**Background**

Shops that mill large castings, moulds and plastic bodies want to reach all round a workpiece that no machining centre can hold. The same arm has to carry heavy tools on other days. We need a floor-standing six-axis industrial robot arm, delivered with a milling spindle. We plan 1,500 a year. The maker has machining, fabrication, paint and assembly shops. It buys from foundries, forges, extruders, stampers, plastics and rubber moulders, gear and drive makers and electronics assemblers.

**Goals**

- Payload 210 kg, tool included. Its centre of mass lies up to 200 mm beyond the tool flange and 150 mm off the flange's axis.
- Reach 2,700 mm, from the vertical axis to the wrist's centre.
- Speeds of axes 1 to 6: 86, 84, 84, 100, 110 and 184°/s.
- It works all round itself. The forearm's roll and the flange turn at least ±300°, and the wrist bends at least ±110°.
- Repeatability ±0.15 mm.
- Milling at 24,000 rpm and 4 kW, with chips blown from the cutter.

**Constraints**

- Tool flange to ISO 9409-1-160-6-M10.
- At most 1,900 kg complete, with tool and everything the arm stands on. A fork truck with tines of up to 90 × 45 mm must be able to move it.
- The standing part fits a 1,350 mm square, floor cables apart, and is anchored to concrete.
- If one of the first three axes overruns at full speed and load, only replaceable pieces may be damaged.
- Every axis holds its load when power fails.
- Chips, dust and coolant spray: IP65 for motors, gearing, wrist and electronics.
- A separate cabinet gives three-phase 400 V drives, 24 V, a serial line and the stop circuit. Air comes at 6 bar.

# The design

**What 210 kg does at full stretch**

The payload weighs 2,060 N. Its centre lies up to 455 mm from the wrist's centre, 430 along the hand and 150 across. At worst it hangs 1,250 + 1,101 + 455 = 2,806 mm from the shoulder axis, A2, which makes 5.8 kNm. The arm's own weight brings the total to an estimated 11.7 kNm. The other axes carry less:

- A3 holds 2,060 N × 1.56 m = 3.2 kNm, plus about 1.1 for the wrist.
- A4 and A5 see 2,060 N × 0.455 m = 0.94 kNm. The swing head adds about 0.05 to both.
- A6 holds 2,060 N × 0.15 m = 0.31 kNm.

A1 carries no weight, only inertia: about 3,600 kg·m² at full stretch.

Reach fixes the sum of three lengths: 350 mm from A1 to A2, a 1,250 mm link arm and a 1,100 mm forearm. The roll axis passes 55 mm above the elbow.

**Over half the shoulder's load goes to a cylinder**

A motor of 3,000 rpm at 86°/s asks for a ratio of 3,000 / 14.3 = 209, so the main reducers have 210:1. A 27 Nm motor then gives 27 × 210 × 0.87 = 4.9 kNm. To hold A2 alone would take 64 Nm. A counterweight worth 7 kNm, 0.6 m behind the axis, would weigh 1,190 kg and break the mass limit.

I use a hydraulic cylinder with two gas accumulators instead. Its bore is 60 and its rod 30, so 170 bar on 2,121 mm² pulls 36 kN. The pin stands 200 mm from A2, and with the link arm level the lever is 194 mm: 7.0 kNm. With the arm upright the pull passes through the axis and does nothing. The drive keeps at most 4.8 kNm by estimate, reaching out or leaning back.

**Wrist motors behind the elbow**

Three wrist motors weigh 37.5 kg. Mounted near the wrist, about a metre further forward, they would add 370 Nm to A2, which has 100 Nm to spare. They stand behind the elbow and drive three concentric steel tubes of 56, 40 and 28 mm. The middle motor drives the innermost tube directly. The outer two use 8M belts and slide 2 mm each way to tension them.

A4's reducer takes the outer tube. Bought spiral mitre gears and belts in the fork's cheeks carry the other two motions to A5 and A6. The gears run ahead of the reducers: 0.1 mm of backlash at 35 mm radius, divided by A5's 159, moves the flange by 0.004 mm.

**Torque at each axis**

| Axis | Needs, kNm | Drive at standstill / peak, kNm | Reducer's ratio |
|---|---|---|---|
| A1 | inertia | 4.9 / 12 | 210 |
| A2 | 4.8 after the cylinder | 4.9 / 14.5 | 210 |
| A3 | 4.3 | 4.9 / 12 | 210 |
| A4 | 0.99 | 1.2 / 3.0 | 179 |
| A5 | 0.99 | 1.1 / 2.5 | 159 |
| A6 | 0.31 | 0.65 / 1.6 | 97 |

A1's peak gives 3.3 rad/s², or full speed in about 0.45 s. All six reducers are cycloidal, bought with their main bearings, which serve as the joints' bearings; at A5 a ball bearing supports the swing head's other side. Each axis motor has a 24 V brake and a resolver.

**Iron to the elbow, aluminium beyond**

Floor frame, base, column and link arm are sand-cast iron. Arm housing, wrist housing, fork and swing head are sand-cast A356, because weight there counts at a long lever. Welded plate would need many seams for the column's double-walled drum and curved ribs; at 1,500 a year, patterns and cores suit these shapes better. Casting asks for core openings, rounded corners and stock on the machined seats.

The link arm is a hollow box with 10 mm walls. Where it is 436 by 134 mm, the full 11.7 kNm causes only 11 MPa, so I choose ductile iron for stiffness. The stop ring at its lower hub is a casting of its own, so that the link arm fits our mill.

Smaller pieces follow their shape. Pinions, pins, shafts and cartridges are turned. The connector box, the cable cover and the small flat plates are laser-cut sheet, folded or rolled where needed. The hub covers are gravity die-cast. The cylinder's head and the tool plate are milled, and the board's cover is injection-moulded.

**Stops that may be ruined**

An overrun on A1 at full stretch carries about 4.5 kJ, the motor's rotor included. A fixed stop would limit A1 to less than a turn, so a dog under the column pushes a slider along a channel. The slider meets an aluminium tube that crumples at 54 kN and takes 4.9 kJ. On A2, cups crumple at 90 kN and take 4.8 kJ against an estimated 4.4. On A3 a pair takes 2.7 kJ against about 2. Polyurethane buffers stop A5 at ±126°.

A crash on A2 tilts the robot with an estimated 35 kNm: 90 kN × 0.249 m = 22 at the cup, 7 from the cylinder, and the rest from weight and inertia. The worst of eight anchors on a 1,070 mm circle then sees 4 × 35 / (8 × 1.07) = 16 kN.

**Cables through turning joints**

One 40 mm harness serves motors, resolvers, valves and spindle. It rolls in a loop inside the base for A1. It enters the link arm on the A2 axis and leaves on the A3 axis, so both joints only twist it. The resolver board sits under a sealed cover in a box behind the base.

The spindle's lead and its air hose form a separate harness with two loops in conduit, one for A4 and one for A5 and A6. It plugs in at both ends, so it can be renewed without opening the main harness.

**Building and servicing it**

1. Bolt the base to the frame, fit the A1 reducer and stop, and lay the harness in the open base.
2. Lower the column and screw it to the reducer from above, then insert the motor.
3. Add the link arm with its reducer and motor, the counterbalance, and the forearm with its two outer tubes. Insert the elbow's motor, hang on the belts and insert the wrist's motors, the middle one with the innermost tube.
4. Build the wrist on the bench and slide its splines into the tubes' couplings. A straight driver reaches all sixteen screws, eight from behind and eight from the front.
5. Fit valves, panel, cable cover and hood, then spindle and lead.

Oil baths have fillers and drains. Gauges at all six joints restore the zero positions.

**Check against the brief**

- Payload: to be tested. By estimate the drives hold it at standstill at every axis, A2 with only 2% to spare. On an estimated load that doesn't show A2 to be enough: the arm's parts must be weighed, and if more than 4.9 kNm is left after the cylinder's help, A2 needs a larger motor. At full speed A2 and A3 sustain only about 2.9 kNm each, so the cabinet's controller has to be set to slow long fast cycles at full stretch before the motors overheat. The tilting load on the reducers' bearings is to be tested.
- Reach: met, 350 + 1,250 + 1,101 = 2,701 mm for 2,700.
- Speeds: met, 86, 84, 84, 100, 110 and 184°/s with the motors at 2,915 to 3,010 rpm; only A1's runs slightly over its nominal 3,000.
- Travel: met: A1 ±185°, a full turn; A4 and A6 ±350° for ±300°; A5 ±125° for ±110°. A4 and A6 have no mechanical stops and rely on the controller.
- Repeatability: to be tested.
- Milling: missed as long as the cutter can reach its own 400 V lead, as told below. The bought spindle gives the 4 kW and 24,000 rpm. The air jet, about 180 Nl/min by estimate, is to be tested.
- Flange: met, six M10 on a 160 mm circle, 200 mm across with a 100 mm bore.
- Mass: met, 1,532 kg as budgeted. The finished pieces may come to 1,660 kg, still under 1,900.
- Fork truck: the tines fit, with ways of 104 × 66 mm. Stability on tines 342 mm apart is to be tested.
- Footprint: met, 1,217 × 1,140 mm over pockets and panel sockets, in a 1,350 mm square.
- Anchoring: the frame has eight 24 mm holes; anchors for 16 kN each in the buyer's concrete have still to be chosen.
- Overrun: to be tested. By estimate the crushable pieces of A1 and A2 take only 9% more than an overrun brings.
- Holding without power: brakes on all six axes, to be tested.
- IP65: to be tested. The cable ways are only shielded and drained.
- Supply: met; the cabinet stands apart, and the robot's panel takes its 400 V, 24 V and RS-485 line, and air at 6 bar.
- Volume, 1,500 a year: the processes suit it, but it isn't shown until cycle times and the capacity of shops and foundries are worked out. The first castings should be sectioned at their heavy bosses for shrinkage.

The weakest spot is cable life. In full-range motion the A1, A4 and wrist loops bend tighter than cable makers advise, so the spindle's lead is a wearing part. The A1 loop, though, belongs to the main harness: it must get a wider path or cables made for its bend, and the life of all three loops must be tested before any robot ships. With the forearm 45° down, the wrist loop can also hang level with the cutter's tip, which could then cut into the 400 V lead. Before release the fork must get a spring retractor, under 2 kg for A2's sake, that keeps the loop out of the cutter's reach. Its place, pull and stroke have to be worked out, so that it takes up the slack and still lets the loop follow A5 and A6 to the ends of their travel. It must be tried with the forearm sloping down, through the whole travel of A4, A5 and A6, with no cutter in the collet. The model still lacks this retractor.

design.py (build123d, millimetres) builds the pieces and their assembly, and ends with product, the parts list, where each made piece names the folder of its shop programs. Its other words: bodies: what moves as one, the first standing still; joins: how the copies of a body hold; joints: a tree, each at 0 in the pose drawn; stops: copies that meet at the end of a range; loops: pins that close a linkage; couples: gears, screws, belts and cables; followers: pushed along until they touch; order: each copy with the way it comes from, and how far; show: about six seconds of the product at work; stands: false if it is held, hung or bolted down; mounted: what a wall, door or bench holds; pushed: stays until it is moved on; carries: the load of its use; yearly: how many are made in a year; spec: the ratings, loads, sizes and flows of such a product; drives: what moves each axis; tools: tool points with their payload; harnesses: wires and cables with their ends, holds and runs, cut to length; tolerances: datums, sizes and fits that matter, by piece. Part 1 of 6:

FILE: design.py
"""Six-axis industrial robot, 210 kg payload and 2700 mm reach, on a floor frame and with a milling spindle."""

import functools
import math
from bisect import bisect
from itertools import accumulate, pairwise
from typing import NamedTuple

from build123d import *


# Each link has x forward, y to the robot's left and z up.
FRONT, BACK, LEFT, RIGHT, UP, DOWN = (1, 0, 0), (-1, 0, 0), (0, 1, 0), (0, -1, 0), (0, 0, 1), (0, 0, -1)
PITCH = {3: 0.5, 4: 0.7, 5: 0.8, 6: 1, 8: 1.25, 10: 1.5, 12: 1.75, 16: 2, 20: 2.5, 24: 3}  # ISO 261 coarse
FINE = {10: 1, 12: 1.5, 16: 1.5, 20: 1.5, 27: 2}  # ISO 261 fine, for ports (ISO 9974), plugs and gauges
CAP_HEAD = {3: (5.5, 2.5), 4: (7, 3), 5: (8.5, 4), 6: (10, 5), 8: (13, 6), 10: (16, 8), 12: (18, 10), 16: (24, 14), 20: (30, 17)}  # ISO 4762: head, key
LEAD_IN = 0.8  # chamfer at seats and shaft ends
EDGE_BREAK = 0.5  # on cut edges that a hand meets
SPOT_FACE = 1.5  # so deep the cast skin is cut away under a screw head
PRESS = 0.01  # how far a ground shaft stands over its nominal size (k5)
SHRINK, PULLEY_PRESS = 0.03, 0.06  # how far steel hubs and pulleys are bored under it; all go on warm
SEAT_PRESS = 0.0006  # the share by which a bearing seat in aluminium is bored under size; it grips up to 70 degrees C, and C4 clearance takes it when cold
SLIP = 0.04  # how far spigots are under their nominal size; the registers that centre gears are H7


def facing(way, x=0, y=0, z=0, turn=0):
    """The plane through a point that looks the given way, turned about its normal."""
    across = Vector(LEFT if way[0] else FRONT).rotate(Axis((0, 0, 0), way), turn)
    return Plane((x, y, z), across, way)


def polar(radius, angle):
    return radius * math.cos(math.radians(angle)), radius * math.sin(math.radians(angle))


def bolt_circle(d, count, start=0):
    return [polar(d / 2, start + 360 * k / count) for k in range(count)]


def corners(width, height, x=0, y=0):
    return [(x + i * width / 2, y + j * height / 2) for i, j in ((1, 1), (-1, 1), (-1, -1), (1, -1))]


class Holes(NamedTuple):
    """A pattern of equal holes. kind: drill, tap, ream or flat (a spot face); counterbore: diameter, depth; pitch: of a fine thread."""
    face: Plane
    spots: list
    d: float
    depth: float
    kind: str = "drill"
    counterbore: tuple = (0, 0)
    pitch: float = 0


class Seat(NamedTuple):
    """A stepped bore: (diameter, depth) from the mouth inward. The diameters in fits have a lead-in."""
    face: Plane
    steps: list
    fits: tuple = ()


class Motor(NamedTuple):
    flange: float
    flange_d: float
    flange_t: float
    spigot: float
    circle: float
    screw: int
    body: float
    ends: tuple  # where stator, brake and resolver end, behind the flange's face
    rotor_d: float
    shaft_d: float
    shaft_l: float
    key: tuple  # width, height over the shaft, from, to
    sockets_on: str
    slide: float = 0  # each way, in the slots of its flange


class Reducer(NamedTuple):
    """A cycloidal reducer with its own main bearings; z runs inward from the carrier's face."""
    length: float
    carrier_d: float
    carrier_spots: list
    carrier_screw: int
    case_d: float
    case_z: tuple
    flange_d: float
    flange_z: tuple
    case_spots: list
    case_screw: int


class Splines(NamedTuple):
    """Involute splines."""
    d: float  # over the hub's roots
    module: float
    teeth: int


class Shaft(NamedTuple):
    stock_d: float
    bore: float
    steps: list  # diameter, from, to
    keyseats: list = ()  # diameter, middle, length, width, depth
    sockets: tuple = ()  # ground bores: diameter, from, to
    leads: tuple = (0, 0)  # radial size of the lead-ins at the start and at the end
    splined: tuple = ()  # the spline, where it starts at the free end, and where it ends at the hob's run-out


class Journal(NamedTuple):
    """The rear end of a drive tube: the seat of its pulley and bearing, and the collar that the bearing stands on."""
    tube: Shaft
    collar_d: float
    d: float
    start: float
    key_z: float


class Coupling(NamedTuple):
    """The front end of a drive tube: a splined hub with a funnel."""
    tube: Shaft
    d: float
    spline: Splines
    teeth_end: float


class Pulley(NamedTuple):
    teeth: int
    bore: float
    hub_d: float
    length: float


class Buffer(NamedTuple):
    """A cup that crumples, with a polyurethane cap for gentle knocks."""
    d: float
    bore: float
    length: float
    cap: float
    thread: int
    y: float
    radii: tuple  # where those of one end stand, from the joint's axis


class Bulkhead(NamedTuple):
    """The panel housing of a heavy-duty connector."""
    spot: tuple
    cut_out: tuple
    screws: tuple


def ports(face, spots, d, depth):
    return Holes(face, spots, d, depth, "tap", pitch=FINE[d])


def seat_size(bearing):
    return round(bearing[1] * (1 - SEAT_PRESS), 2)


def radial(axis, radius, angle, height):
    """The plane that looks away from the normal of the plane axis."""
    return Plane(axis.location * Rot(0, 0, angle) * facing(FRONT, radius, 0, height).location)


def buffer_taps(buffer, axis, lug_angle, span):
    """The holes in one flank of a lug. The middle of its buffers lies span degrees from the middle of the lug."""
    side = math.copysign(1, span)
    flank = axis.location * Rot(0, 0, lug_angle + span) * facing((0, side, 0), 0, -side * buffer.length / 2, -buffer.y).location
    return Holes(Plane(flank), [(r, 0) for r in buffer.radii], buffer.thread, 2 * buffer.thread + 3, "tap")


def slanting(taps, spot, d, length, angle):
    """A hole that rises outward at an angle and meets one of the tapped holes under its thread."""
    run, drop = polar(1, angle)
    back = -Vector(spot).normalized() * run - (0, 0, drop)
    return Holes(Plane(taps.face.location * Plane(Vector(*spot, -taps.depth - d / 2) + back * length, z_dir=back).location), [(0, 0)], d, length)


# ---- Axes ----
FRAME_H = 185
SHOULDER_X, SHOULDER_Z = 350, 750
LINK_L = 1250
ARM_Z, ARM_L = 55, 1100
HAND_L = 230
POSE = {"A1": 0, "A2": -119, "A3": 138, "A4": 0, "A5": -84, "A6": -60}
LIMITS = {"A1": (-185, 185), "A2": (-146, 0), "A3": (-119, 155), "A4": (-350, 350), "A5": (-125, 125), "A6": (-350, 350)}

# ---- Motors and reducers ----
MAIN_MOTOR = Motor(192, 240, 16, 180, 215, 12, 160, (220, 275, 325), 96, 32, 58, (10, 3, 12, 52), "brake")
WRIST_MOTOR = Motor(155, 186, 12, 130, 165, 10, 126, (135, 170, 215), 72, 20, 65, (6, 1.5, 10, 60), "resolver", 2)
SPIGOT_L = 3.5
SOCKET_PITCH, SOCKET_H, SOCKET_L, SOCKET_THREAD = 44, 22, 26, 20  # angled M23 sockets
PAIRED = [60 * k + side for k in range(6) for side in (-6, 6)]
BIG_REDUCER = Reducer(170, 305, [polar(135, a) for a in PAIRED], 16, 350, (20, 165), 410, (90, 130), bolt_circle(378, 16, 11.25), 16)
CASE_SEAT_D = BIG_REDUCER.case_d + 0.14  # milled; it is the carrier, not the case, that centres the pinion of A1 and A2
ELBOW_REDUCER = Reducer(135, 250, bolt_circle(216, 24, 7.5), 12, 285, (15, 130), 330, (70, 100), bolt_circle(308, 16, 11.25), 12)
ROLL_REDUCER = Reducer(85, 170, bolt_circle(146, 12, 15), 10, 200, (8, 85), 236, (73, 85), bolt_circle(218, 12, 15), 8)
BEND_REDUCER = Reducer(72, 130, bolt_circle(104, 12, 15), 10, 160, (8, 72), 196, (60, 72), bolt_circle(178, 12, 15), 8)
TURN_REDUCER = BEND_REDUCER._replace(carrier_spots=bolt_circle(76, 8, 22.5))
ROLL_RATIO, BEND_RATIO, TURN_RATIO = 179, 159, 97
CARRIER_GRIP = 60  # of the screws that pass through a wrist reducer
SPUR_MODULE, PINION_TEETH, PLANET_TEETH, RING_PINS, BACKLASH = 1.25, 18, 63, 60, 0.1
PLANET_R = SPUR_MODULE * (PINION_TEETH + PLANET_TEETH) / 2
PLANET_Z, PLANET_W, PLANET_ROOM, CRANK_D, CRANK_END = 36, 14, 186, 26, 125
PIN_RING, RING_PIN_D, SEAL = 3, 8, (8, 7)  # the ridge that carries the pins; section of the lip seal
DISC_Z, DISC_W, DISC_PLAY, THROW, ECCENTRIC_D = 60, 15, 0.3, 1.5, 34
MOTOR_GAP = 50  # from the motor's face to the carrier's, at A1 and A2
PINION_HUB_D, PINION_HUB_Z, PINION_SHANK_D, PINION_NECK, PINION_W = 56, (6, 68), 30, (19, 16), 18
PINION_BORE, PINION_CONE, KEY_PLAY = MAIN_MOTOR.shaft_d - SHRINK, 11, 0.05  # the cone clears the hob
SEAL_LEAD = (2.5, 7)  # a 20 degree cone opens the lip of a shaft seal: radial, along
RELIEF_R = 2  # of the grooves where a hob or a wheel runs out
PINION_KEYWAY, PINION_RUN_OUT = (MAIN_MOTOR.key[0] + KEY_PLAY, 19.3), (40.5, 53)  # DIN 6885: width, depth from the axis; the groove where it ends: diameter, from
SET_SCREW, DOG_POINT = (8, 16), (5.5, 4)  # ISO 4028; its point stands in a dimple of the motor's shaft
PINION_TAP = Holes(facing(BACK, -PINION_HUB_D / 2, 0, 32), [(0, 0)], SET_SCREW[0], 16, "tap")
MOTOR_RING = (180, 3)  # O-ring: bore, cord
MOTOR_RING_STEP = (188, 2.4)
FACE_RING, RING_SLOT, CASE_RING_BACK = (194, 3), (4, 2.4), 13  # a main reducer's O-rings: on the carrier's face; groove width and depth; from the case's end
TURN_RING = (150, 3)  # between the A6 reducer and the swing head
CARRIER_CAP = (30, 8)  # shuts the bore of the A5 or A6 carrier, through which an anvil backs the input shaft while its pulley or gear goes on
OIL_PLUG = (16, 10)  # DIN 906

# ---- Floor frame and base ----
FOOT_R, FOOT_T, FRAME_BORE_R, FRAME_WALL, FRAME_TOP_T = 570, 26, 405, 14, 30
LIFT_POCKET, LIFT_HOLE, LIFT_X, LIFT_Y = (150, 112), (104, 66), 596, 171  # two parallel ways for the tines of a fork truck
BASE_R, BASE_FLANGE_T, BASE_H, BASE_WALL_R, BASE_WALL = 500, 26, 288, (432, 425), 10
BASE_FLOOR_Z = (2, 22)
CONE_TOP, CONE_R, CONE_UNDER_R = 130, 325, (328, 236)  # a cone leads the tilting moment from the pedestal to the flange
PAD_X, PAD_W, PAD_H, PAD_RIM = -440, 450, 200, 26
CARRIER_Z = 274  # face of the A1 carrier
PEDESTAL_R, PEDESTAL_Z, SUMP_Z = 212, CARRIER_Z - BIG_REDUCER.flange_z[1], (88, 98)
BASE_BOLTS = [spot for angle in (45, 60) for spot in corners(*polar(936, angle))]  # clear of the stop's housing
BASE_DOWELS, LOCATING_PIN, LOCATING_SHANK, LOCATING_LAND = bolt_circle(936, 2, 90), (20, 25), (12, 12), 3.5  # DIN 6321: one is round, one flat-sided
ANCHOR_HOLES = Holes(facing(UP, z=FOOT_T - FRAME_H), bolt_circle(1070, 8), 24, FOOT_T + 1)
GROUT_VENTS = Holes(ANCHOR_HOLES.face, corners(500, 956), 8, FOOT_T + 1)
FRAME_TAPS = Holes(facing(UP), BASE_BOLTS, 24, FRAME_TOP_T + 7, "tap")
FRAME_DOWELS = Holes(facing(UP), BASE_DOWELS, LOCATING_SHANK[0], LOCATING_SHANK[1] + 2, "ream")
BASE_HOLES = Holes(facing(DOWN), BASE_BOLTS, 25, BASE_FLANGE_T + 1)
BASE_DOWEL_HOLES = Holes(facing(DOWN), BASE_DOWELS, LOCATING_PIN[0], BASE_FLANGE_T + 1, "ream")
JACK_TAPS = Holes(facing(UP, z=BASE_FLANGE_T), corners(320, 880), 10, BASE_FLANGE_T + 7, "tap")
BASE_SEAT = Seat(facing(UP, z=PEDESTAL_Z), [(CASE_SEAT_D, 40)], (CASE_SEAT_D,))
BASE_CASE_TAPS = Holes(BASE_SEAT.face, BIG_REDUCER.case_spots, 16, 29, "tap")
BOX_TAPS = Holes(facing(BACK, PAD_X, 0, PAD_H / 2), corners(PAD_W - PAD_RIM, 110), 8, 18, "tap")
BOND_TAP = Holes(facing(BACK, PAD_X, 0, PAD_H / 2, turn=180), [((PAD_RIM - PAD_W) / 2, 0)], 8, 18, "tap")  # for the panel's earth strap
WALL_TAPS = [Holes(radial(Plane.XY, 429, angle, 213), [(0, 0)], 8, 15, "tap") for angle in (144, 150)]  # for accessories, shut by screws
BASE_DRAINS = Holes(facing(DOWN, z=BASE_FLOOR_Z[0]), bolt_circle(730, 4, 75), 20, BASE_FLOOR_Z[1])
DRAIN_TAP = ports(facing(DOWN, z=SUMP_Z[0]), [(0, 0)], 16, 15)
COCK_TAP = ports(facing(RIGHT, 0, -FRAME_BORE_R - FRAME_WALL, -75), [(0, 0)], 16, FRAME_WALL + 5)  # where the sump's drain hose ends
DRAIN_NIPPLE, DRAIN_COCK = (10, 22), (24, 26)  # length of thread and of body
# The stop of A1: a dog under the column drags a slider against a tube, which crumples at 54 kN and takes 4.9 kJ
STOP_R, STOP_W, STOP_Z, DOG_Z, STOP_PLAY, SLIDER_H = 460, 36, 234, 268, 0.2, 56.6
STOP_HOUSING, STOP_CHANNEL, STOP_SLIDER, STOP_DOG, STOP_TRAVEL = 40, 37, 5, 3, 14.5  # half angles
DOG_W, SLIDER_CORNER_R = 28, 3
CRUSH_W, CRUSH_WALL, CRUSH_L, CRUSH_R, CRUSH_ANGLE = 30, 3, 130, 457.8, 28.1
CUP_FLOOR = 5  # of the crush cups at A2 and A3
CRUSH_HOLES = [Holes(facing(way, z=z), [(0, 0)], d, CRUSH_WALL + 1) for way, z, d in ((DOWN, 0, 6.6), (UP, CRUSH_W, 11))]
CRUSH_TAPS = Holes(facing(UP, z=STOP_Z), [polar(CRUSH_R, side * CRUSH_ANGLE) for side in (1, -1)], 6, 11, "tap")
STOP_CORNER_R, STOP_WAYS = 11, [(STOP_HOUSING + 2, DOG_Z), (STOP_CHANNEL, STOP_Z)]  # milled for the dog and for the slider: half angle, floor

# ---- Connector box ----
SHEET_T, BEND_R, M6_HOLE, M8_HOLE, CLINCH_HOLE, STANDOFF_HOLE = 2, 2, 6.6, 9, 8.7, 4.2
BOX_W, BOX_Z, BOX_DEPTH, BOX_LIP = 500, (-50, 196), 150, 26
BOX_H, BOX_MID = BOX_Z[1] - BOX_Z[0], sum(BOX_Z) / 2
BOX_WINDOW = (360, 136)
SEAM_GAP, SEAM_BEAD = 0.2, 8  # roof and floor lap the sides; the corners are welded, and a bead of sealer shuts their bend reliefs
RATING_PLATE, BOX_PLATE_FACE = (84, 74, 0.8), facing(BACK, -BOX_W / 2, -72, 104)
GUARD_H, GUARD_W = 80, 150
PANEL_T, PANEL_SOCKET_H, PANEL_SOCKET_TAIL = 3, 28, 14
BOX_FLOOR = facing(LEFT, 40, SHEET_T - BOX_H / 2, 72)
PANEL_SPOTS = corners(BOX_W + BOX_LIP + 4, 180)
MOTOR_BULKHEAD, TOOL_BULKHEAD = Bulkhead((-10, 30), (112, 36), (130, 32)), Bulkhead((-170, 30), (66, 36), (83, 32))  # sizes 24 B and 10 B
EARTH_STUD, EARTH_STUD_AT = (6, 16), (-205, -45)
ROUND_SOCKET_D, SOCKET_HOLE, ROUND_SOCKET_AT = 20, 20.4, [(190, 40), (110, 40)]
BOARD_SIZE, BOARD_T, STANDOFF_L = (200, 100), 1.6, 10
BOARD_SPOTS = [(x, y) for x in (-95, 0, 95) for y in (-45, 45)]
HEADER_SPOTS = [*((x, -36) for x in (-75, -46, -17, 17, 46, 75)), (78, 38)]  # six resolvers; supply and data
LID_ROOM, LID_H, LID_WALL, LID_FLANGE, LID_FLANGE_T, LID_DRAFT = (208, 108), 50, 2.5, (250, 124), 3, 1  # the board's sealed cover
LID_SPOTS, LID_CLINCH_HOLE, LID_FOOT = corners(238, 80), 5.4, (10, 2)  # its feet leave the gasket squeezed by a third
GASKET_W, GASKET_T, GROMMET_HOLE, SIGNAL_CABLE_D = 6, 3, 10, 5.4
FLOOR_HOLES = [Holes(BOX_FLOOR, BOARD_SPOTS, STANDOFF_HOLE, SHEET_T), Holes(BOX_FLOOR, LID_SPOTS, LID_CLINCH_HOLE, SHEET_T)]

# ---- Column ----
PLATE_R, PLATE_Z, PLATE_T, RIM_Z, RIM_W = 480, 320, 14, 292, 40
HUB_R, HUB_Z, MOTOR_PAD_R = 168, 262, 121
BAR_X, BAR_W, BAR_H = (110, -255), 56, 9
# The drum along y: y, half height, behind and before the shoulder axis, fullness (before, behind)
DRUM = [(-92, 291, -200, 291, (2, 2.7)), (10, 298, -200, 298, (2, 2.7)), (130, 294, -200, 294, (2, 2.6)), (230, 276, -200, 276, (2, 2.3)), (320, 244, -198, 244, (2, 2.1))]
DRUM_ROOM = [(-158, 172), (-110, 232), (-10, 290), (300, 290)]  # half the limit of its hollow, from the shoulder axis
SEAM_Y, COLLAR_R, COLLAR_W, DRUM_WALL = -98, 296, 26, 11
MOUTH_Y, MOUTH_SLANT, MOUTH_R, MOUTH_FLOOR_Y = 278, 7, 168, 228
SHOULDER_Y = -30  # face of the A2 carrier
NECK = [(PLATE_Z - 2, 156, 400, -84, 250), (430, 156, 470, -84, 238), (610, 156, 570, -84, 205)]  # z, x from, to, y from, to
WALL_T, RIB_T = 14, 16
WALL_PLAN = [(215, 250), (0, 288), (-180, 258), (-330, 188), (-445, 150)]
RIM_PLAN = [(215, 262), (0, 312), (-180, 282), (-330, 206), (-445, 153)]
RIM_SIDE = [(230, 860), (100, 775), (-32, 716), (-190, 662), (-320, 640), (-460, 642)]
RIBS = [([(200, 268), (20, 350), (-160, 328), (-320, 236), (-440, 147)], [(215, 735), (20, 600), (-160, 534), (-315, 504), (-450, 496)]),
        ([(330, 246), (141, 372), (-128, 380), (-292, 278), (-385, 163)], [(345, 556), (141, 492), (-128, 440), (-292, 418), (-400, 410)])]  # plan, side
WEB_ANGLE, WEB_OFFSET, WEB_T = 13, 100, 16
WEB_SIDE = [(150, 900), (50, 800), (-100, 718), (-270, 664), (-475, 644)]
WEB_WINDOWS = [(-25, 330, 330), (-375, 130, 220)]  # middle, length, twice the height
CHEEK_Y, CHEEK_T, DECK_X = (150, -166), 16, -612
CHEEK_SIDE = [(-430, RIM_Z), (-622, RIM_Z), (-622, 530, 190), (-500, 640, 30), (-430, 640)]
BRIDGE_X, BRIDGE_Z = (-502, -385), (624, 646)
PIVOT_X, PIVOT_Z, PIVOT_BOSS_R, PIN_FACE_Y = -440, 585, 66, -315
CAP_BOSS_R, CAP_BOSS_Y, CAP_BORE, CAP_D = 50, (118, 164), 50, 70
COLUMN_PLATE_FACE = facing(LEFT, -518, CHEEK_Y[0], 470)
SLOT = [(-385, -125), (-305, -125), (-305, 112), (-630, 112), (-630, 68), (-385, 68)]  # the harness slides in sideways
COLUMN_FOOT_SEAT = Seat(facing(DOWN, z=HUB_Z), [(BIG_REDUCER.carrier_d, CARRIER_Z - HUB_Z), (190, 42), (MAIN_MOTOR.spigot, 70)], (BIG_REDUCER.carrier_d, MAIN_MOTOR.spigot))
A1_MOTOR_SEAT = Seat(facing(UP, z=CARRIER_Z + MOTOR_GAP, turn=WEB_ANGLE + 90), [MOTOR_RING_STEP])
A1_CARRIER_HOLES = Holes(facing(DOWN, z=CARRIER_Z, turn=-WEB_ANGLE - 90), BIG_REDUCER.carrier_spots, 17.5, PLATE_Z - CARRIER_Z + 1)
A1_SPOT_FACE_D, A1_GRIP = 26, 44  # under the heads of the carrier screws
A1_MOTOR_TAPS = Holes(A1_CARRIER_HOLES.face, bolt_circle(MAIN_MOTOR.circle, 4, 45), 12, MOTOR_GAP + 7, "tap")
COLUMN_DRUM_SEAT = Seat(facing(RIGHT, SHOULDER_X, SEAM_Y, SHOULDER_Z), [(362, 56), (BIG_REDUCER.carrier_d, SHOULDER_Y - SEAM_Y), (190, 100), (MAIN_MOTOR.spigot, 126)], (BIG_REDUCER.carrier_d, MAIN_MOTOR.spigot))
A2_MOTOR_SEAT = Seat(facing(LEFT, SHOULDER_X, SHOULDER_Y + MOTOR_GAP, SHOULDER_Z), [MOTOR_RING_STEP])
A2_PAD_R = 150
A2_CARRIER_HOLES = Holes(facing(RIGHT, SHOULDER_X, SHOULDER_Y, SHOULDER_Z), BIG_REDUCER.carrier_spots, 17.5, MOTOR_GAP + 4)
A2_MOTOR_TAPS = Holes(A2_MOTOR_SEAT.face, A1_MOTOR_TAPS.spots, 12, 23, "tap")
# The stops of A2: a wedge in the link arm's ring meets a cup on one of the drum's two lugs, which crumples at 90 kN and takes 4.8 kJ
A2_AXIS, A2_BUFFER = facing(RIGHT, SHOULDER_X, 0, SHOULDER_Z), Buffer(40, 33, 100, 10, 10, -125, (249,))
A2_LUG_R, A2_LUG_Y, A2_LUG_ANGLE, A2_LUG_SPAN, A2_LUG_RIB = (226, 275), -150, 109, 19, (60, 40)
A2_WEDGE_ANGLE, A2_WEDGE_SPAN = sum(LIMITS["A2"]) / 2, 16
A2_BUFFER_TAPS = [buffer_taps(A2_BUFFER, A2_AXIS, side * A2_LUG_ANGLE, -side * A2_LUG_SPAN) for side in (1, -1)]
EYE_TAPS = [Holes(facing(UP, 420, 170, SHOULDER_Z + COLLAR_R + 2), [(0, 0)], 16, 30, "tap"), Holes(facing(UP, -405, 122, 654), [(0, 0)], 16, 30, "tap")]
DRUM_RIB, DRUM_RIB_FACE = (90, 22), Plane((174, 40, 960), LEFT, (-2, 0, 1))
COVER_TAPS = Holes(facing(BACK, DECK_X, -8, 306), [(-115, 0), (-35, 0), (45, 0)], 8, 18, "tap")
BAR_TAPS = Holes(facing(UP, z=PLATE_Z + BAR_H), [(x, side * y) for x, y in zip(BAR_X, (440, 384)) for side in (1, -1)], 10, 42, "tap")
INNER_BAR_TAPS = Holes(BAR_TAPS.face, [(x, side * y) for x, y in zip(BAR_X, (360, 290)) for side in (1, -1)], 10, 14, "tap")
SLING_HOLES = [Holes(facing(way, -570, y, 0), [(0, -way[1] * z) for z in (350, 470)], 9, CHEEK_T + 1) for way, y in zip((LEFT, RIGHT), CHEEK_Y)]
DRUM_CORE_VENTS = Holes(facing(LEFT, SHOULDER_X, MOUTH_FLOOR_Y, SHOULDER_Z), [polar(215, side * a) for a in (40, 72, 118) for side in (1, -1)], 6, DRUM_WALL + 4)
WELL_DRAINS = Holes(facing(UP, z=PLATE_Z), corners(40, 160, -262), 8, PLATE_T + 4)
A2_OIL_TAPS = ports(A2_MOTOR_SEAT.face, [(0, -128), (0, 128)], OIL_PLUG[0], 16)  # filler and drain
A1_OIL_TAP = ports(facing(UP, z=PLATE_Z, turn=WEB_ANGLE), [(-136, 0)], OIL_PLUG[0], 16)
GEAR_OIL_WAYS = [slanting(taps, spot, 8, 52, 24) for taps in (A1_OIL_TAP, A2_OIL_TAPS) for spot in taps.spots]  # from the pinion's room
DRUM_HOLES = [(180, 770, 34), (95, 655, 64)]  # y, z, diameter: vent; cable way
COVER_W, COVER_T, COVER_PATH = 280, 4, [136, (55, 180), 52]
COVER_SPOTS = [(COVER_TAPS.face.origin.Z - RIM_Z, -y) for y, _ in COVER_TAPS.spots]
COVER_SLOT, COVER_SLOT_Y, COVER_SLOT_ANGLE = (90, 26), -78, 33  # a hand hold, so far round the curve

# ---- Link arm ----
LINK_ROWS = [(30, 194, -150, -283), (260, 218, -150, -284), (490, 202, -153, -285), (720, 178, -163, -294), (950, 158, -174, -302), (1180, 156, -180, -304)]  # x, half width, inner and outer y
LINK_WALL, LINK_CROWN, LINK_EDGE_R = 10, 12, 24
RING_R, RING_Y, RING_GROOVE = 295, (-112, -165), (222, 280, -153)  # a casting of its own, so that the link arm fits the mill
LOW_HUB_R, LOW_HUB_Y, TOP_HUB_R, TOP_HUB_Y = 204, -290, 206, (-174, -312)
HUB_OPENING = 250
ELBOW_Y, ELBOW_COLLAR = -205, (170, -152)  # face of the A3 carrier; collar: radius, y
LINK_RIB_Z, LINK_RIB = 68, [(270, -116), (395, -138, 15), (415, -158), (270, -158)]
LUG_X, LUG_W, LUG_Y = (950, 1020), 96, -153
A3_WEDGE_R, A3_WEDGE_Y, A3_WEDGE_SPAN = (168, 238), -144, 20  # the elbow's buffers meet it
LINK_VENT_X, LINK_VENT_D = 545, 32
CRANK_R = 200  # the counterbalance's pin is nearest to the pivot with the link arm upright
CRANK_ANGLE = 90 + math.degrees(math.atan2(SHOULDER_Z - PIVOT_Z, SHOULDER_X - PIVOT_X))
CRANK_X, CRANK_Z = polar(CRANK_R, CRANK_ANGLE)
CRANK_BACKING = 50  # the hub's wall is filled so far inside the pin's axis, from its floor to its face
LINK_CASE_Y = SHOULDER_Y - BIG_REDUCER.flange_z[1]
RING_LAND_R, RING_LAND_T = 222, 10  # clamped between reducer and link arm
RING_SEAT = Seat(facing(LEFT, y=RING_Y[0]), [(416, RING_Y[0] - LINK_CASE_Y), (CASE_SEAT_D, RING_Y[0] - LINK_CASE_Y + RING_LAND_T + 0.5)], (CASE_SEAT_D,))
RING_HOLES = Holes(facing(RIGHT, y=LINK_CASE_Y - RING_LAND_T), BIG_REDUCER.case_spots, 17.5, RING_LAND_T + 4)
RING_DRAINS = Holes(facing(RIGHT, y=RING_Y[1]), bolt_circle(530, 4, 45), 9, 16)
LINK_CASE_TAPS = Holes(facing(LEFT, y=LINK_CASE_Y - RING_LAND_T), BIG_REDUCER.case_spots, 16, 29, "tap")
RING_DOWEL = (10, 24)  # it clocks the ring, with its zero gauge and stop, to the link arm
LINK_DOWEL = Holes(LINK_CASE_TAPS.face, [(-189, 0)], RING_DOWEL[0], 15, "ream")
RING_DOWEL_HOLE = Holes(RING_HOLES.face, LINK_DOWEL.spots, RING_DOWEL[0], RING_HOLES.depth, "ream")
LINK_LOW_SEAT = Seat(LINK_CASE_TAPS.face.offset(3), [(2 * RING_LAND_R + 2, 3), (CASE_SEAT_D, 37)], (CASE_SEAT_D,))
LINK_TOP_SEAT = Seat(facing(LEFT, LINK_L, ELBOW_COLLAR[1]), [(292, 42), (ELBOW_REDUCER.carrier_d, ELBOW_COLLAR[1] - ELBOW_Y)], (ELBOW_REDUCER.carrier_d,))
ELBOW_WALL = 22
LINK_CARRIER_HOLES = Holes(facing(RIGHT, LINK_L, ELBOW_Y - ELBOW_WALL), ELBOW_REDUCER.carrier_spots, 13.5, ELBOW_WALL + 1)
A3_OIL_TAPS = ports(LINK_CARRIER_HOLES.face, bolt_circle(150, 2, 90), OIL_PLUG[0], ELBOW_WALL + 5)  # filler and drain, under the hub cover
HUB_SEATS = [Seat(facing(RIGHT, x, y), [(HUB_OPENING, 22)], (HUB_OPENING,)) for x, y in ((0, LOW_HUB_Y - 3), (LINK_L, TOP_HUB_Y[1] - 3))]
HUB_COVER_D, HUB_COVER_T, HUB_COVER_H, GLAND_THREAD, GLAND_L = 296, 8, 46, (63, 1.5), 36  # the plugs pass the cover's hole, and the gland's halves close behind them
HUB_TAPS = [Holes(seat.face, bolt_circle(274, 6), 6, 20, "tap") for seat in HUB_SEATS]
HUB_COVER_HOLES = Holes(facing(UP, z=HUB_COVER_T), HUB_TAPS[0].spots, 6.6, HUB_COVER_T + 1)
LINK_CORE_VENTS = [Holes(facing(way, y=y), [polar(262, a) for a in (-36, -24, 24, 36)], 6, 36) for way, y in ((LEFT, -160), (RIGHT, -290))]

# ---- Counterbalance ----
BALANCE_Y = -360
BALANCE_BAR = (150, 170)  # with the link arm upright and level: 36 kN and 7000 N m, which leave the A2 drive 4800 N m at most, reaching out or leaning back
PIN_D, PIN_PRESS, PIN_L, PIN_FLANGE, JOURNAL_D, JOURNAL_Z = 50, 0.04, 30, (92, 16), 45, 25
PIN_RELIEF = (1.5, 3, 6)  # rounds the journal's shoulder: depth, floor, ramp
EYE_BEARING, EYE_SEAL, EYE_R, EYE_W = (JOURNAL_D, 68, 40), (52, 68, 7), 49, 56  # NA6909 between two lip seals
KEEPER_D, KEEPER_T, KEEPER_HOLE = 76, 16, 13.5  # lands clamp the inner ring and carry the seals; keeper and flange stop the eye from walking
COLUMN_PIN_SEAT = Seat(facing(RIGHT, PIVOT_X, PIN_FACE_Y, PIVOT_Z), [(PIN_D, PIN_L + 2)], (PIN_D,))
LINK_PIN_SEAT = Seat(facing(RIGHT, CRANK_X, PIN_FACE_Y, CRANK_Z), COLUMN_PIN_SEAT.steps, (PIN_D,))
PIN_TAP = Holes(facing(UP, z=JOURNAL_Z + EYE_BEARING[2]), [(0, 0)], 12, 23, "tap")
PIN_HOLES = Holes(facing(UP, z=PIN_FLANGE[1]), bolt_circle(72, 6), M8_HOLE, PIN_FLANGE[1] + 1, counterbore=(14, 8.5))
COLUMN_PIN_TAPS, LINK_PIN_TAPS = (Holes(seat.face, PIN_HOLES.spots, 8, 20, "tap") for seat in (COLUMN_PIN_SEAT, LINK_PIN_SEAT))
EYE_BORE = EYE_BEARING[1] - 0.05  # press fit
EYE_SEAT = Seat(facing(UP, z=EYE_W / 2), [(EYE_BORE, EYE_W + 4)], (EYE_BORE,))
GREASE_TAP = Holes(facing(LEFT, y=EYE_R + 1), [(0, 0)], 6, 19, "tap")
CYLINDER_BORE, BARREL_D, BARREL_END, BARREL_X = 60, 80, (124, 30), (92, 440)
BARREL_RING, BARREL_GROOVE = (68, 3), (75, 67, 2.4)  # O-ring; its groove: diameters, depth
BARREL_SPOTS, FOOT_FLANGE_T = corners(52, 78), 20
BARREL_LEAD, ROD_LEAD = (2, 5.5), (1.5, 5)  # for the seals: radial, along
BARREL_TAPS = [Holes(facing(way, z=z), BARREL_SPOTS, 12, 23, "tap") for way, z in zip((DOWN, UP), BARREL_X)]
FOOT_HOLES = Holes(facing(FRONT, BARREL_X[0]), BARREL_SPOTS, 13.5, FOOT_FLANGE_T + 1)
FOOT_SPOT_FACES = Holes(facing(BACK, BARREL_X[0] - FOOT_FLANGE_T), BARREL_SPOTS, 20, SPOT_FACE, "flat")
BREATHER = Holes(FOOT_HOLES.face, [(0, 26)], 4, FOOT_FLANGE_T + 1)
HEAD_T, HEAD_W, HEAD_L, VESSEL_PITCH = 60, 100, 330, 132
HEAD_SEAT = Seat(facing(DOWN), [(40, 41), (38, 49.5), (30.3, HEAD_T + 1)], (40, 38))  # the bush stands on a shoulder and closes the groove of the rod seal
WIPER_SEAT = Seat(facing(UP, z=HEAD_T), [(40, 5)], (40,))
HEAD_HOLES = Holes(HEAD_SEAT.face, BARREL_SPOTS, 13.5, HEAD_T + 1)
VESSEL_TAPS = ports(HEAD_SEAT.face, [(-VESSEL_PITCH, 0), (VESSEL_PITCH, 0)], 27, 20)
OIL_PORTS = [ports(facing(way, way[0] * HEAD_L / 2, 0, 19), [(0, 0)], OIL_PLUG[0], 13) for way in (FRONT, BACK)]
OIL_WAYS = [Holes(port.face.offset(-16), port.spots, 13.5, HEAD_L / 2 - 32) for port in OIL_PORTS]
FILL_PORTS = ports(WIPER_SEAT.face, VESSEL_TAPS.spots, 12, 13)  # the lower fills and drains, the upper bleeds
PRESSURE_PORT = ports(facing(LEFT, 80, HEAD_W / 2, OIL_PORTS[0].face.origin.Z), [(0, 0)], 12, 13)
PORT_WAYS = [Holes(port.face.offset(-15), port.spots, 5, depth) for port, depth in ((FILL_PORTS, 20), (PRESSURE_PORT, 32))]
STRAP_W, STRAP_T, STRAP_PATH = 90, 4, [50, (45, 6), 48, (-45, 6), 345, (-90, 6), 50]  # the guard over the upper accumulator
STRAP_TAPS = Holes(Plane((HEAD_L / 2, 0, HEAD_T), DOWN, FRONT), [(20, -28), (20, 28)], 8, 15, "tap")
ROD_D, ROD_L, ROD_THREAD, ROD_THREAD_L, ROD_EYE_L, ROD_EYE_W = 30, 358, 24, 32, 90, 48
ROD_EYE_TAP = Holes(facing(BACK, -ROD_EYE_L), [(0, 0)], ROD_THREAD, ROD_THREAD_L + 5, "tap")
PISTON_L, PISTON_GROOVE = 58, (50, 8)
PISTON_TAP = ROD_EYE_TAP._replace(face=facing(UP, z=PISTON_L))  # blind, so that no oil passes along the thread
PISTON_GRIP = Holes(facing(DOWN), bolt_circle(42, 2), 6, 8)  # for a pin spanner
ROD_SEAL_L, ROD_BUSH_L, BUSH_PRESS, ROD_RELIEF, LIP_SQUEEZE = 8, 12, 0.05, (19.6, 6), 1
VESSEL_D, VESSEL_L = 134, 370

# ---- Forearm ----
ARM_REAR, ARM_FRONT, ARM_WALL, ARM_END_WALL = -270, 590, 12, 16
# x, half width, below and above the roll axis, fullness
ARM_ROWS = [(ARM_REAR + 4, 112, -277, 277, 3.5), (-185, 112, -278, 280, 3.5), (-110, 112, -280, 285, 3.4), (-5, 113, -275, 326, (4, 3)), (130, 118, -245, 279, (4, 2.7)),
            (290, 126, -175, 198, (3.2, 2.3)), (430, 130, -140, 144, (2.2, 2.05)), (ARM_FRONT - 10, 121, -121, 121, 2)]
ARM_FLANGE_R, ARM_FLANGE_T, WRIST_SPIGOT = 170, 24, (250, 5)
ARM_COLLAR = (146, 3, 20)  # outside it the flange's back is faced for the washers: radius, height, length of its cone
ARM_DISC_R, ARM_DISC_Y, A3_MOTOR_Y = 236, -140, 122
MAIN_PINION_Z, ELBOW_PINION_Z = MOTOR_GAP + PLANET_Z + PLANET_W / 2, A3_MOTOR_Y - ELBOW_Y - PLANET_Z - PLANET_W / 2
PINION_SEAL = (PINION_SHANK_D, 47, 7)
MOTOR_PITCH = 176
WRIST_MOTOR_Z = [ARM_Z + MOTOR_PITCH, ARM_Z - MOTOR_PITCH, ARM_Z]  # A4, A5, A6
MOTOR_PAD = (160, 512)
ARM_CASE_Y = ELBOW_Y + ELBOW_REDUCER.flange_z[1]
ARM_SEAT = Seat(facing(RIGHT, y=ARM_DISC_Y), [(336, ARM_CASE_Y - ARM_DISC_Y), (ELBOW_REDUCER.case_d, 74), (PINION_SEAL[1], 90)], (ELBOW_REDUCER.case_d, PINION_SEAL[1]))
ARM_CASE_TAPS = Holes(facing(RIGHT, y=ARM_CASE_Y), ELBOW_REDUCER.case_spots, 12, 28, "tap")
ARM_BOSS = [(204, -100), (176, -55)]  # inside, round the reducer's seat: radius, y
# The stops of A3: a lug on the disc carries two cups on each flank, which crumple at 38 kN each and together take 2.7 kJ
A3_AXIS, A3_BUFFER = facing(RIGHT), Buffer(25, 20.5, 70, 8, 8, -157, (189, 220))
A3_LUG_R, A3_LUG_Y, A3_LUG_ANGLE, A3_LUG_SPAN = (176, ARM_DISC_R), -170, sum(LIMITS["A3"]) / 2, 22
A3_BUFFER_TAPS = [buffer_taps(A3_BUFFER, A3_AXIS, A3_LUG_ANGLE, side * A3_LUG_SPAN) for side in (1, -1)]
A3_MOTOR_SEAT = Seat(facing(LEFT, y=A3_MOTOR_Y, turn=90), [MOTOR_RING_STEP, (MAIN_MOTOR.spigot, 40)], (MAIN_MOTOR.spigot,))
A3_MOTOR_TAPS = Holes(A3_MOTOR_SEAT.face, A1_MOTOR_TAPS.spots, 12, 23, "tap")
WRIST_MOTOR_BORES = [WRIST_MOTOR.spigot + 2 * slide for slide in (WRIST_MOTOR.slide, WRIST_MOTOR.slide, 0)]  # the outer two slide in to take their belts, and out to tension them
WRIST_MOTOR_SEATS = [Seat(facing(BACK, ARM_REAR, 0, z, turn=-90), [(d, 26)], (d,)) for z, d in zip(WRIST_MOTOR_Z, WRIST_MOTOR_BORES)]
WRIST_MOTOR_TAPS = [Holes(seat.face, bolt_circle(WRIST_MOTOR.circle, 4, 45), 10, 24, "tap") for seat in WRIST_MOTOR_SEATS]
ROLL_BEARING, BEND_BEARING = (55, 90, 18), (40, 62, 12)  # 6011, 6908
BRIDGE_SEAT = Seat(facing(BACK, -180, 0, ARM_Z), [(seat_size(ROLL_BEARING), ROLL_BEARING[2]), (82, 30)], (seat_size(ROLL_BEARING),))
RETAINER, RETAINER_TAPS = (82, 126, 3), Holes(BRIDGE_SEAT.face, bolt_circle(112, 4, 45), 6, 16, "tap")  # it clamps the roll bearing: bore, diameter, thickness
CIRCLIP, CIRCLIP_GROOVE_W, BEND_BEARING_Z = (54, 65, 2), 2.15, 5  # DIN 472, before the bend bearing in the roll pulley
ARM_FRONT_SEAT = Seat(facing(FRONT, ARM_FRONT, 0, ARM_Z), [(WRIST_SPIGOT[0], WRIST_SPIGOT[1] + 1), (204, ARM_FLANGE_T + 6)], (WRIST_SPIGOT[0],))
# A straight driver reaches every wrist screw: those at the sides go in from behind, past the slim forearm, the others from the front, past the flat fork
WRIST_SCREW_R = 158
SIDE_SCREWS, CROWN_SCREWS = ([spot for angle in angles for spot in corners(*polar(2 * WRIST_SCREW_R, angle))] for angles in ((23, 32), (73, 81)))
ARM_FRONT_HOLES = Holes(ARM_FRONT_SEAT.face, SIDE_SCREWS, 11, ARM_FLANGE_T + 1)
ARM_FRONT_TAPS = Holes(ARM_FRONT_SEAT.face, CROWN_SCREWS, 10, ARM_FLANGE_T + 4, "tap")
DOWEL, DOWEL_LAND, DOWEL_PLAY = (8, 24), 1.5, 0.02  # the spigot centres the wrist, and one flat-sided dowel clocks it
DOWEL_POSITION, REGISTER_POSITION = 0.03, 0.04  # the zones in which dowel holes and their registers lie
ARM_DOWEL = Holes(ARM_FRONT_SEAT.face, [(WRIST_SCREW_R, 0)], DOWEL[0], ARM_FLANGE_T + 1, "ream")
ARM_CORE_VENTS = [Holes(facing(way, 0, 130 * way[1], ARM_Z), [*((-244, z) for z in (-195, -165, 165, 195)), (345, 0), (395, 0)], 6, 56) for way in (LEFT, RIGHT)]
EXPANDER_D = 6.08  # as set; its ball spreads it until it bites into the hole
VENT_PLUG_L, VENT_PLUG_DEPTHS = 6, [(36, 29, 26, 31, 5, 3), (31, 26, 29, 36, 5, 3)]
BREATHER_RECESS = (24, 6)  # diameter, depth
ARM_BREATHERS = Holes(facing(BACK, ARM_REAR + BREATHER_RECESS[1], 0, ARM_Z), corners(40, MOTOR_PITCH), 7, ARM_END_WALL)
VALVE_FACE = facing(LEFT, 370, 152, 120)
VALVE_PLATE, VALVE_PLATE_T, VALVE_BLOCK = (170, 250), 6, (96, 220, 29)
VALVE_PITCH, VALVE_H = 30, 44
VALVE_PLATE_TAPS = Holes(VALVE_FACE, corners(136, 70, 0, 65), 8, 16, "tap")
VALVE_TAPS = Holes(facing(UP, z=VALVE_PLATE_T), corners(70, 204), 6, VALVE_PLATE_T + 3, "tap")
MAST_TAP = Holes(Plane((498, 62, 184), (2, 0, -1), (1, 1, 2)), [(0, 0)], 12, 20, "tap")
MAST_D, MAST_L, GUIDE_W = 30, 150, 56
SIGHT_FACE, SIGHT_SLOT, SIGHT_RIM = facing(LEFT, -164, 114, 174), (116, 14), 5  # a plugged slot, through which the roll belt is seen and its tension tried
ANGLE_TAPS = Holes(facing(UP, 122, 0, 342), [(12, -17), (12, 17)], 6, 15, "tap")  # of the angle where the spindle's lead is plugged
ANGLE_W, ANGLE_T, ANGLE_PATH, ANGLE_SOCKET_Z = 50, 3, [32, (90, 3), 66], 52
HOOD_ROWS = [(-590, 142, -302, 302, 1.95), (-40, 149, -310, 310, 3)]
HOOD_WALL, HOOD_REAR, HOOD_FRONT, HOOD_TILT = 10, -530, -125, 7
HOOD_SLEEVE, HOOD_HOLE = (8.4, 12, 7), 11.5  # the screws clamp these, and the washers squeeze the foam by 30%
HOOD_NOTCH, HOOD_NOTCH_X, HOOD_ELBOW_R = (215, 178), -150, 272
HOOD_TAPS = [Holes(facing(way, x, 0, ARM_Z + way[2] * 296), [(0, 0)], 8, 18, "tap") for way, x in ((UP, -225), (DOWN, -245), (DOWN, -185))]

# ---- Wrist drive ----
BELT_PITCH, BELT_W, BELT_T, PITCH_LINE, GROOVE_W, GROOVE_DEPTH = 8, 20, 2.6, 0.686, 5.4, 3.6  # HTD 8M
PULLEY_W, PULLEY_RIM = 23, (4, 2)  # of the teeth; height and thickness of the rim
MOTOR_PULLEY, ROLL_PULLEY = Pulley(36, WRIST_MOTOR.shaft_d - PULLEY_PRESS, 40, 33), Pulley(36, 55 - PULLEY_PRESS, 66, 42)
BEND_PULLEY, WRIST_PULLEY = Pulley(36, 40 - PULLEY_PRESS, 47, 34), Pulley(28, 30 - PULLEY_PRESS, 40, 28)
BELT_DISC = (32, 78, 2)  # the second rim that keeps a wrist belt on: bore, diameter, thickness
BELT_DISC_TAPS, M3_HOLE, M3_SINK = Holes(facing(DOWN), bolt_circle(50, 3, 60), 3, 8, "tap"), 3.4, 6.72
BEND_BELT_X, ROLL_BELT_X = -251, -222  # the rear edges of the teeth
KEY_W, KEY_H, KEY_L, KEY_DEPTH, KEYWAY_H = 6, 4, 20, 2.5, 1.8  # DIN 6885-3
KEY, KEYWAY_W = (KEY_L, KEY_W, KEY_DEPTH), KEY_W + KEY_PLAY
# The tubes, along the forearm from the elbow. Journals and couplings are laser-welded on; packed with grease, the couplings slide onto the wrist's splines in turn: turn, bend, roll
ROLL_INPUT_D, SHAFT_D, INNER_SHAFT_D, TAIL_PLAY = 45, 30, 20, 0.06
ROLL_SPLINE, BEND_SPLINE, TURN_SPLINE = Splines(45, 1, 42), Splines(30, 0.5, 57), Splines(15, 0.5, 27)
SPLINE_ANGLE, SPLINE_SHIFT, SPLINE_PLAY, HOB_RUN_OUT = 25, 0.3, 0.03, (3, 12)  # of the neck: its ramps, its floor
TOOTH_DEPTHS, HUB_DEPTHS = (2.45, 1.2, 0.2), (2, 1, 0)  # of a flank's three points, in modules under the nominal size
LEAD_SLOPE, COLLAR_L, WELD_LAP, LAP_PLAY, FUNNEL = 2, 6, 6, 0.1, (3, 12)  # funnel: radial, along
COUPLING_NECK = 20  # stays soft, between the seam and the hardened teeth
ROLL_TUBE, BEND_TUBE = Shaft(56, 46, [(56, -156, 536)]), Shaft(40, 30, [(40, -199, 485)])
TURN_TUBE = Shaft(28, 19.6, [(28, -264, 424)], [(28, -204, 16, KEYWAY_W, 5)], [(WRIST_MOTOR.shaft_d - 0.02, -264, -200)])
ROLL_JOURNAL, BEND_JOURNAL = Journal(ROLL_TUBE, 62, ROLL_BEARING[0], -204, -192), Journal(BEND_TUBE, 44, BEND_BEARING[0], -251, -238)
ROLL_COUPLING, BEND_COUPLING, TURN_COUPLING = Coupling(ROLL_TUBE, 62, ROLL_SPLINE, 580), Coupling(BEND_TUBE, 44, BEND_SPLINE, 535), Coupling(TURN_TUBE, 28, TURN_SPLINE, 474)
TURN_KEYWAY = (-264, -208)  # inside, for the motor's key; it runs out in the short slot
MITRE_MODULE, MITRE_TEETH, MITRE_FACE, MITRE_TIP_D, MITRE_BACKLASH = 3.5, 20, 14, 72, 0.1
MITRE_CONES, MITRE_SPIRAL = (40.5, 45, 48.5), 20  # root, pitch and face; at this spiral angle the thrust parts the gears whichever way they turn
# Along each cartridge, from the apex of its mitre gear
MITRE_Z, MITRE_BACK, MITRE_HUB_WALLS = (30, 60), 56, (8, 3.5)
GEAR_SHIM, GEAR_COLLAR_D = (SHAFT_D + 0.1, 42, 0.5), 38  # the last gear is shrunk on against a collar of the A6 reducer's shaft; the shim sets its distance
CARTRIDGE_D, CARTRIDGE_FLANGE_D, CARTRIDGE_Z = 90, 124, (60, 128, 143)
SHAFT_BEARING, OUTER_BEARING_Z, SHAFT_END = (30, 55, 13), 120, 172  # 6006
SHIM, CARTRIDGE_LIP_D, SHAFT_SEAL = (45, 55, 0.5), 43, (SHAFT_D, 47, 7)  # the shim is chosen to set the backlash of the mitre gears

CARTRIDGE_RING, CARTRIDGE_GROOVE_Z = (85, 3), (118, 122)
MITRE_KEY_Z, PULLEY_KEY_Z, SPACER_BORE = 47, 157, 49
CARTRIDGE_HOLES = Holes(facing(UP, z=CARTRIDGE_Z[2]), bolt_circle(107, 4), 6.6, 16, counterbore=(11, 7))
BEND_APEX, TURN_APEX = -268, -248
IDLER, IDLER_AT, IDLER_Y, IDLER_BOSS_D, IDLER_GRIP = (24, 60, PULLEY_W), (-143, -24), 147, 36, 17  # an eccentric roller on the back of each wrist belt
IDLER_THROW, IDLER_TURNS, IDLER_TAKES = 4, (30, -3), 2 * BELT_PITCH
SHAFT_COLLAR, INNER_BAR_D = (36, CARTRIDGE_Z[0] + SHAFT_BEARING[2], OUTER_BEARING_Z), 20.64  # the collar lies between the inner rings; 13/16 inch
TAIL_BEARING, BEND_TAIL = (15, 24, 5), (27.4, 329, 337)  # 6802; in the bend shaft's tail, it keeps the long turn shaft from whirling
INNER_SEAL, GEAR_SEAT = (INNER_SHAFT_D, 26, 4), (SHAFT_D + PRESS, MITRE_Z[0], SHAFT_COLLAR[1])  # the seal keeps the oil out of the bend shaft
CROSS_SHAFT = Shaft(SHAFT_COLLAR[0], 0, [GEAR_SEAT, SHAFT_COLLAR, (SHAFT_D + PRESS, OUTER_BEARING_Z, SHAFT_END)], [(SHAFT_D, MITRE_KEY_Z, *KEY), (SHAFT_D, PULLEY_KEY_Z, *KEY)], (), (0.5, 1))
BEND_TEETH, TURN_TEETH = (29.8, 294, BEND_TAIL[1]), (14.8, -418, -376)  # tips of the splines: diameter, from, to
TURN_SHOULDER = -349  # where the seat of the tail bearing ends
BEND_SHAFT = Shaft(SHAFT_COLLAR[0], 21, [GEAR_SEAT, SHAFT_COLLAR, (SHAFT_D + PRESS, OUTER_BEARING_Z, 146), (SHAFT_D - TAIL_PLAY, 146, BEND_TEETH[1] - HOB_RUN_OUT[0]), BEND_TEETH, BEND_TAIL],
                   [(SHAFT_D, MITRE_KEY_Z, *KEY)], [(INNER_SEAL[1], MITRE_Z[0], MITRE_Z[0] + INNER_SEAL[2]), (TAIL_BEARING[1] - PRESS, BEND_TAIL[2] - TAIL_BEARING[2], BEND_TAIL[2])],
                   (0.5, 0.5), (BEND_SPLINE, BEND_TEETH[2], BEND_TEETH[1]))
TURN_SHAFT = Shaft(INNER_BAR_D, 0, [TURN_TEETH, (TAIL_BEARING[0] - 2 * PRESS, TURN_TEETH[2] + HOB_RUN_OUT[0], TURN_SHOULDER), (INNER_SHAFT_D - TAIL_PLAY, TURN_SHOULDER + SEAL_LEAD[1], 20),
                                    (INNER_SHAFT_D + PRESS, 20, 69)], [(INNER_SHAFT_D, MITRE_KEY_Z, *KEY)], (), (1, 0.5), (TURN_SPLINE, *TURN_TEETH[1:]))
NOSE_BEARING, HEAD_BEARING, HEAD_SEAL = (20, 37, 9), (90, 115, 13), (90, 110, 8)  # 6904, 6818

# ---- Wrist ----
FORK_REAR, FORK_CARRIER_X, FORK_GAP, FORK_SIDE = -420, -416, 116, 175
FORK_ROWS = [(FORK_REAR + 6, 137, -137, 137, 2), (-385, 158, -138, 138, 2.5), (-335, 186, -140, 140, 3.8), (-250, 188, -141, 141, 4.6), (-110, 188, -146, 146, 5.4), (0, 188, -146, 146, 5.5)]
THROAT = [(200, -200), (200, 200), (-343, 200), (-143, 0, 40), (-343, -200)]
GEAR_ROOM, GEAR_ROOM_W = [(-386, -98, 25), (-279, -114, 20), (-165, 0, 30), (-279, 114, 20), (-386, 98, 25)], 212
CHEEK_ROOM, CHEEK_ROOM_Y = ((121, 107), -258), (133, 155)
CHEEK_CORE_VENTS = [Holes(facing(way, y=way[1] * (FORK_GAP + 12)), [(-118, -48), (-118, 48)], 6, 14) for way in (LEFT, RIGHT)]
CHEEK_POCKET = (101, 66)  # radii round the bend axis and round the cross shaft
WRIST_COVER_R, WRIST_COVER_T, WRIST_COVER_BOSSES = (117, 82), 7, [(100, 11), (57, 17)]
WRIST_COVER_SPOTS = [*(polar(109, a) for a in (-90, -30, 30, 90)), (-140, 91), *((BEND_APEX + x, y) for x, y in (polar(74, a) for a in (110, 180, 250))), (-140, -91)]
WRIST_COVER_HOLES = Holes(facing(DOWN), WRIST_COVER_SPOTS, 6.6, WRIST_COVER_T + 1)
WRIST_COVER_TAPS = [Holes(facing(way, y=way[1] * FORK_SIDE), WRIST_COVER_SPOTS, 6, 15, "tap") for way in (LEFT, RIGHT)]
WRIST_COVER_PORT = ports(facing(UP, z=WRIST_COVER_T), [IDLER_AT], 20, WRIST_COVER_T + 4)  # over the idler's screw
COVER_SPOT_FACES, PORT_SPOT_FACE = (Holes(WRIST_COVER_PORT.face, spots, d, SPOT_FACE, "flat") for spots, d in ((WRIST_COVER_SPOTS, 11), (WRIST_COVER_PORT.spots, 28)))
IDLER_TAPS = [Holes(facing(way, y=way[1] * IDLER_Y), [IDLER_AT], 8, 21, "tap") for way in (LEFT, RIGHT)]
# The mitre gears run in two oil baths, each with a filler and a drain
FORK_OIL_TAPS = [ports(facing(way, -325, 0, way[2] * 144), [(0, 0)], OIL_PLUG[0], 42) for way in (UP, DOWN)]
HEAD_OIL_TAPS = [ports(facing(way, 0, -20, way[2] * 90), [(0, 0)], OIL_PLUG[0], 21) for way in (UP, DOWN)]
APEXES = [facing(BACK, BEND_APEX), facing(LEFT, BEND_APEX), facing(RIGHT, TURN_APEX), facing(RIGHT)]
CARTRIDGE_SEATS = [Seat(apex.offset(CARTRIDGE_Z[1]), [(CARTRIDGE_D, 29)], (CARTRIDGE_D,)) for apex in APEXES]
CARTRIDGE_TAPS = [Holes(seat.face, CARTRIDGE_HOLES.spots, 6, 15, "tap") for seat in CARTRIDGE_SEATS]
FORK_REAR_SEAT = Seat(facing(BACK, FORK_REAR), [(ROLL_REDUCER.carrier_d, FORK_CARRIER_X - FORK_REAR), (126, 24), (CARTRIDGE_D, 53)], (ROLL_REDUCER.carrier_d, CARTRIDGE_D))
FORK_CARRIER_TAPS = Holes(facing(BACK, FORK_CARRIER_X), ROLL_REDUCER.carrier_spots, 10, 23, "tap")
NOSE_SEAT = Seat(facing(BACK, TURN_APEX + MITRE_Z[1]), [(seat_size(NOSE_BEARING), NOSE_BEARING[2]), (32, 11)])
FORK_REDUCER_SEAT = Seat(facing(LEFT, y=CARTRIDGE_Z[1]), [(BEND_REDUCER.case_d, 25)], (BEND_REDUCER.case_d,))
FORK_CASE_TAPS, FORK_CASE_BOSS = Holes(FORK_REDUCER_SEAT.face, BEND_REDUCER.case_spots, 8, 23, "tap"), (200, 20)
HOUSING_L, HOUSING_NOSE_R = ARM_L + FORK_REAR - ARM_FRONT - 3, 138
HOUSING_STEP = ARM_L + FORK_CARRIER_X - ROLL_REDUCER.flange_z[0] - ARM_FRONT
HOUSING_TAPS = ARM_FRONT_TAPS._replace(face=facing(DOWN), spots=SIDE_SCREWS)
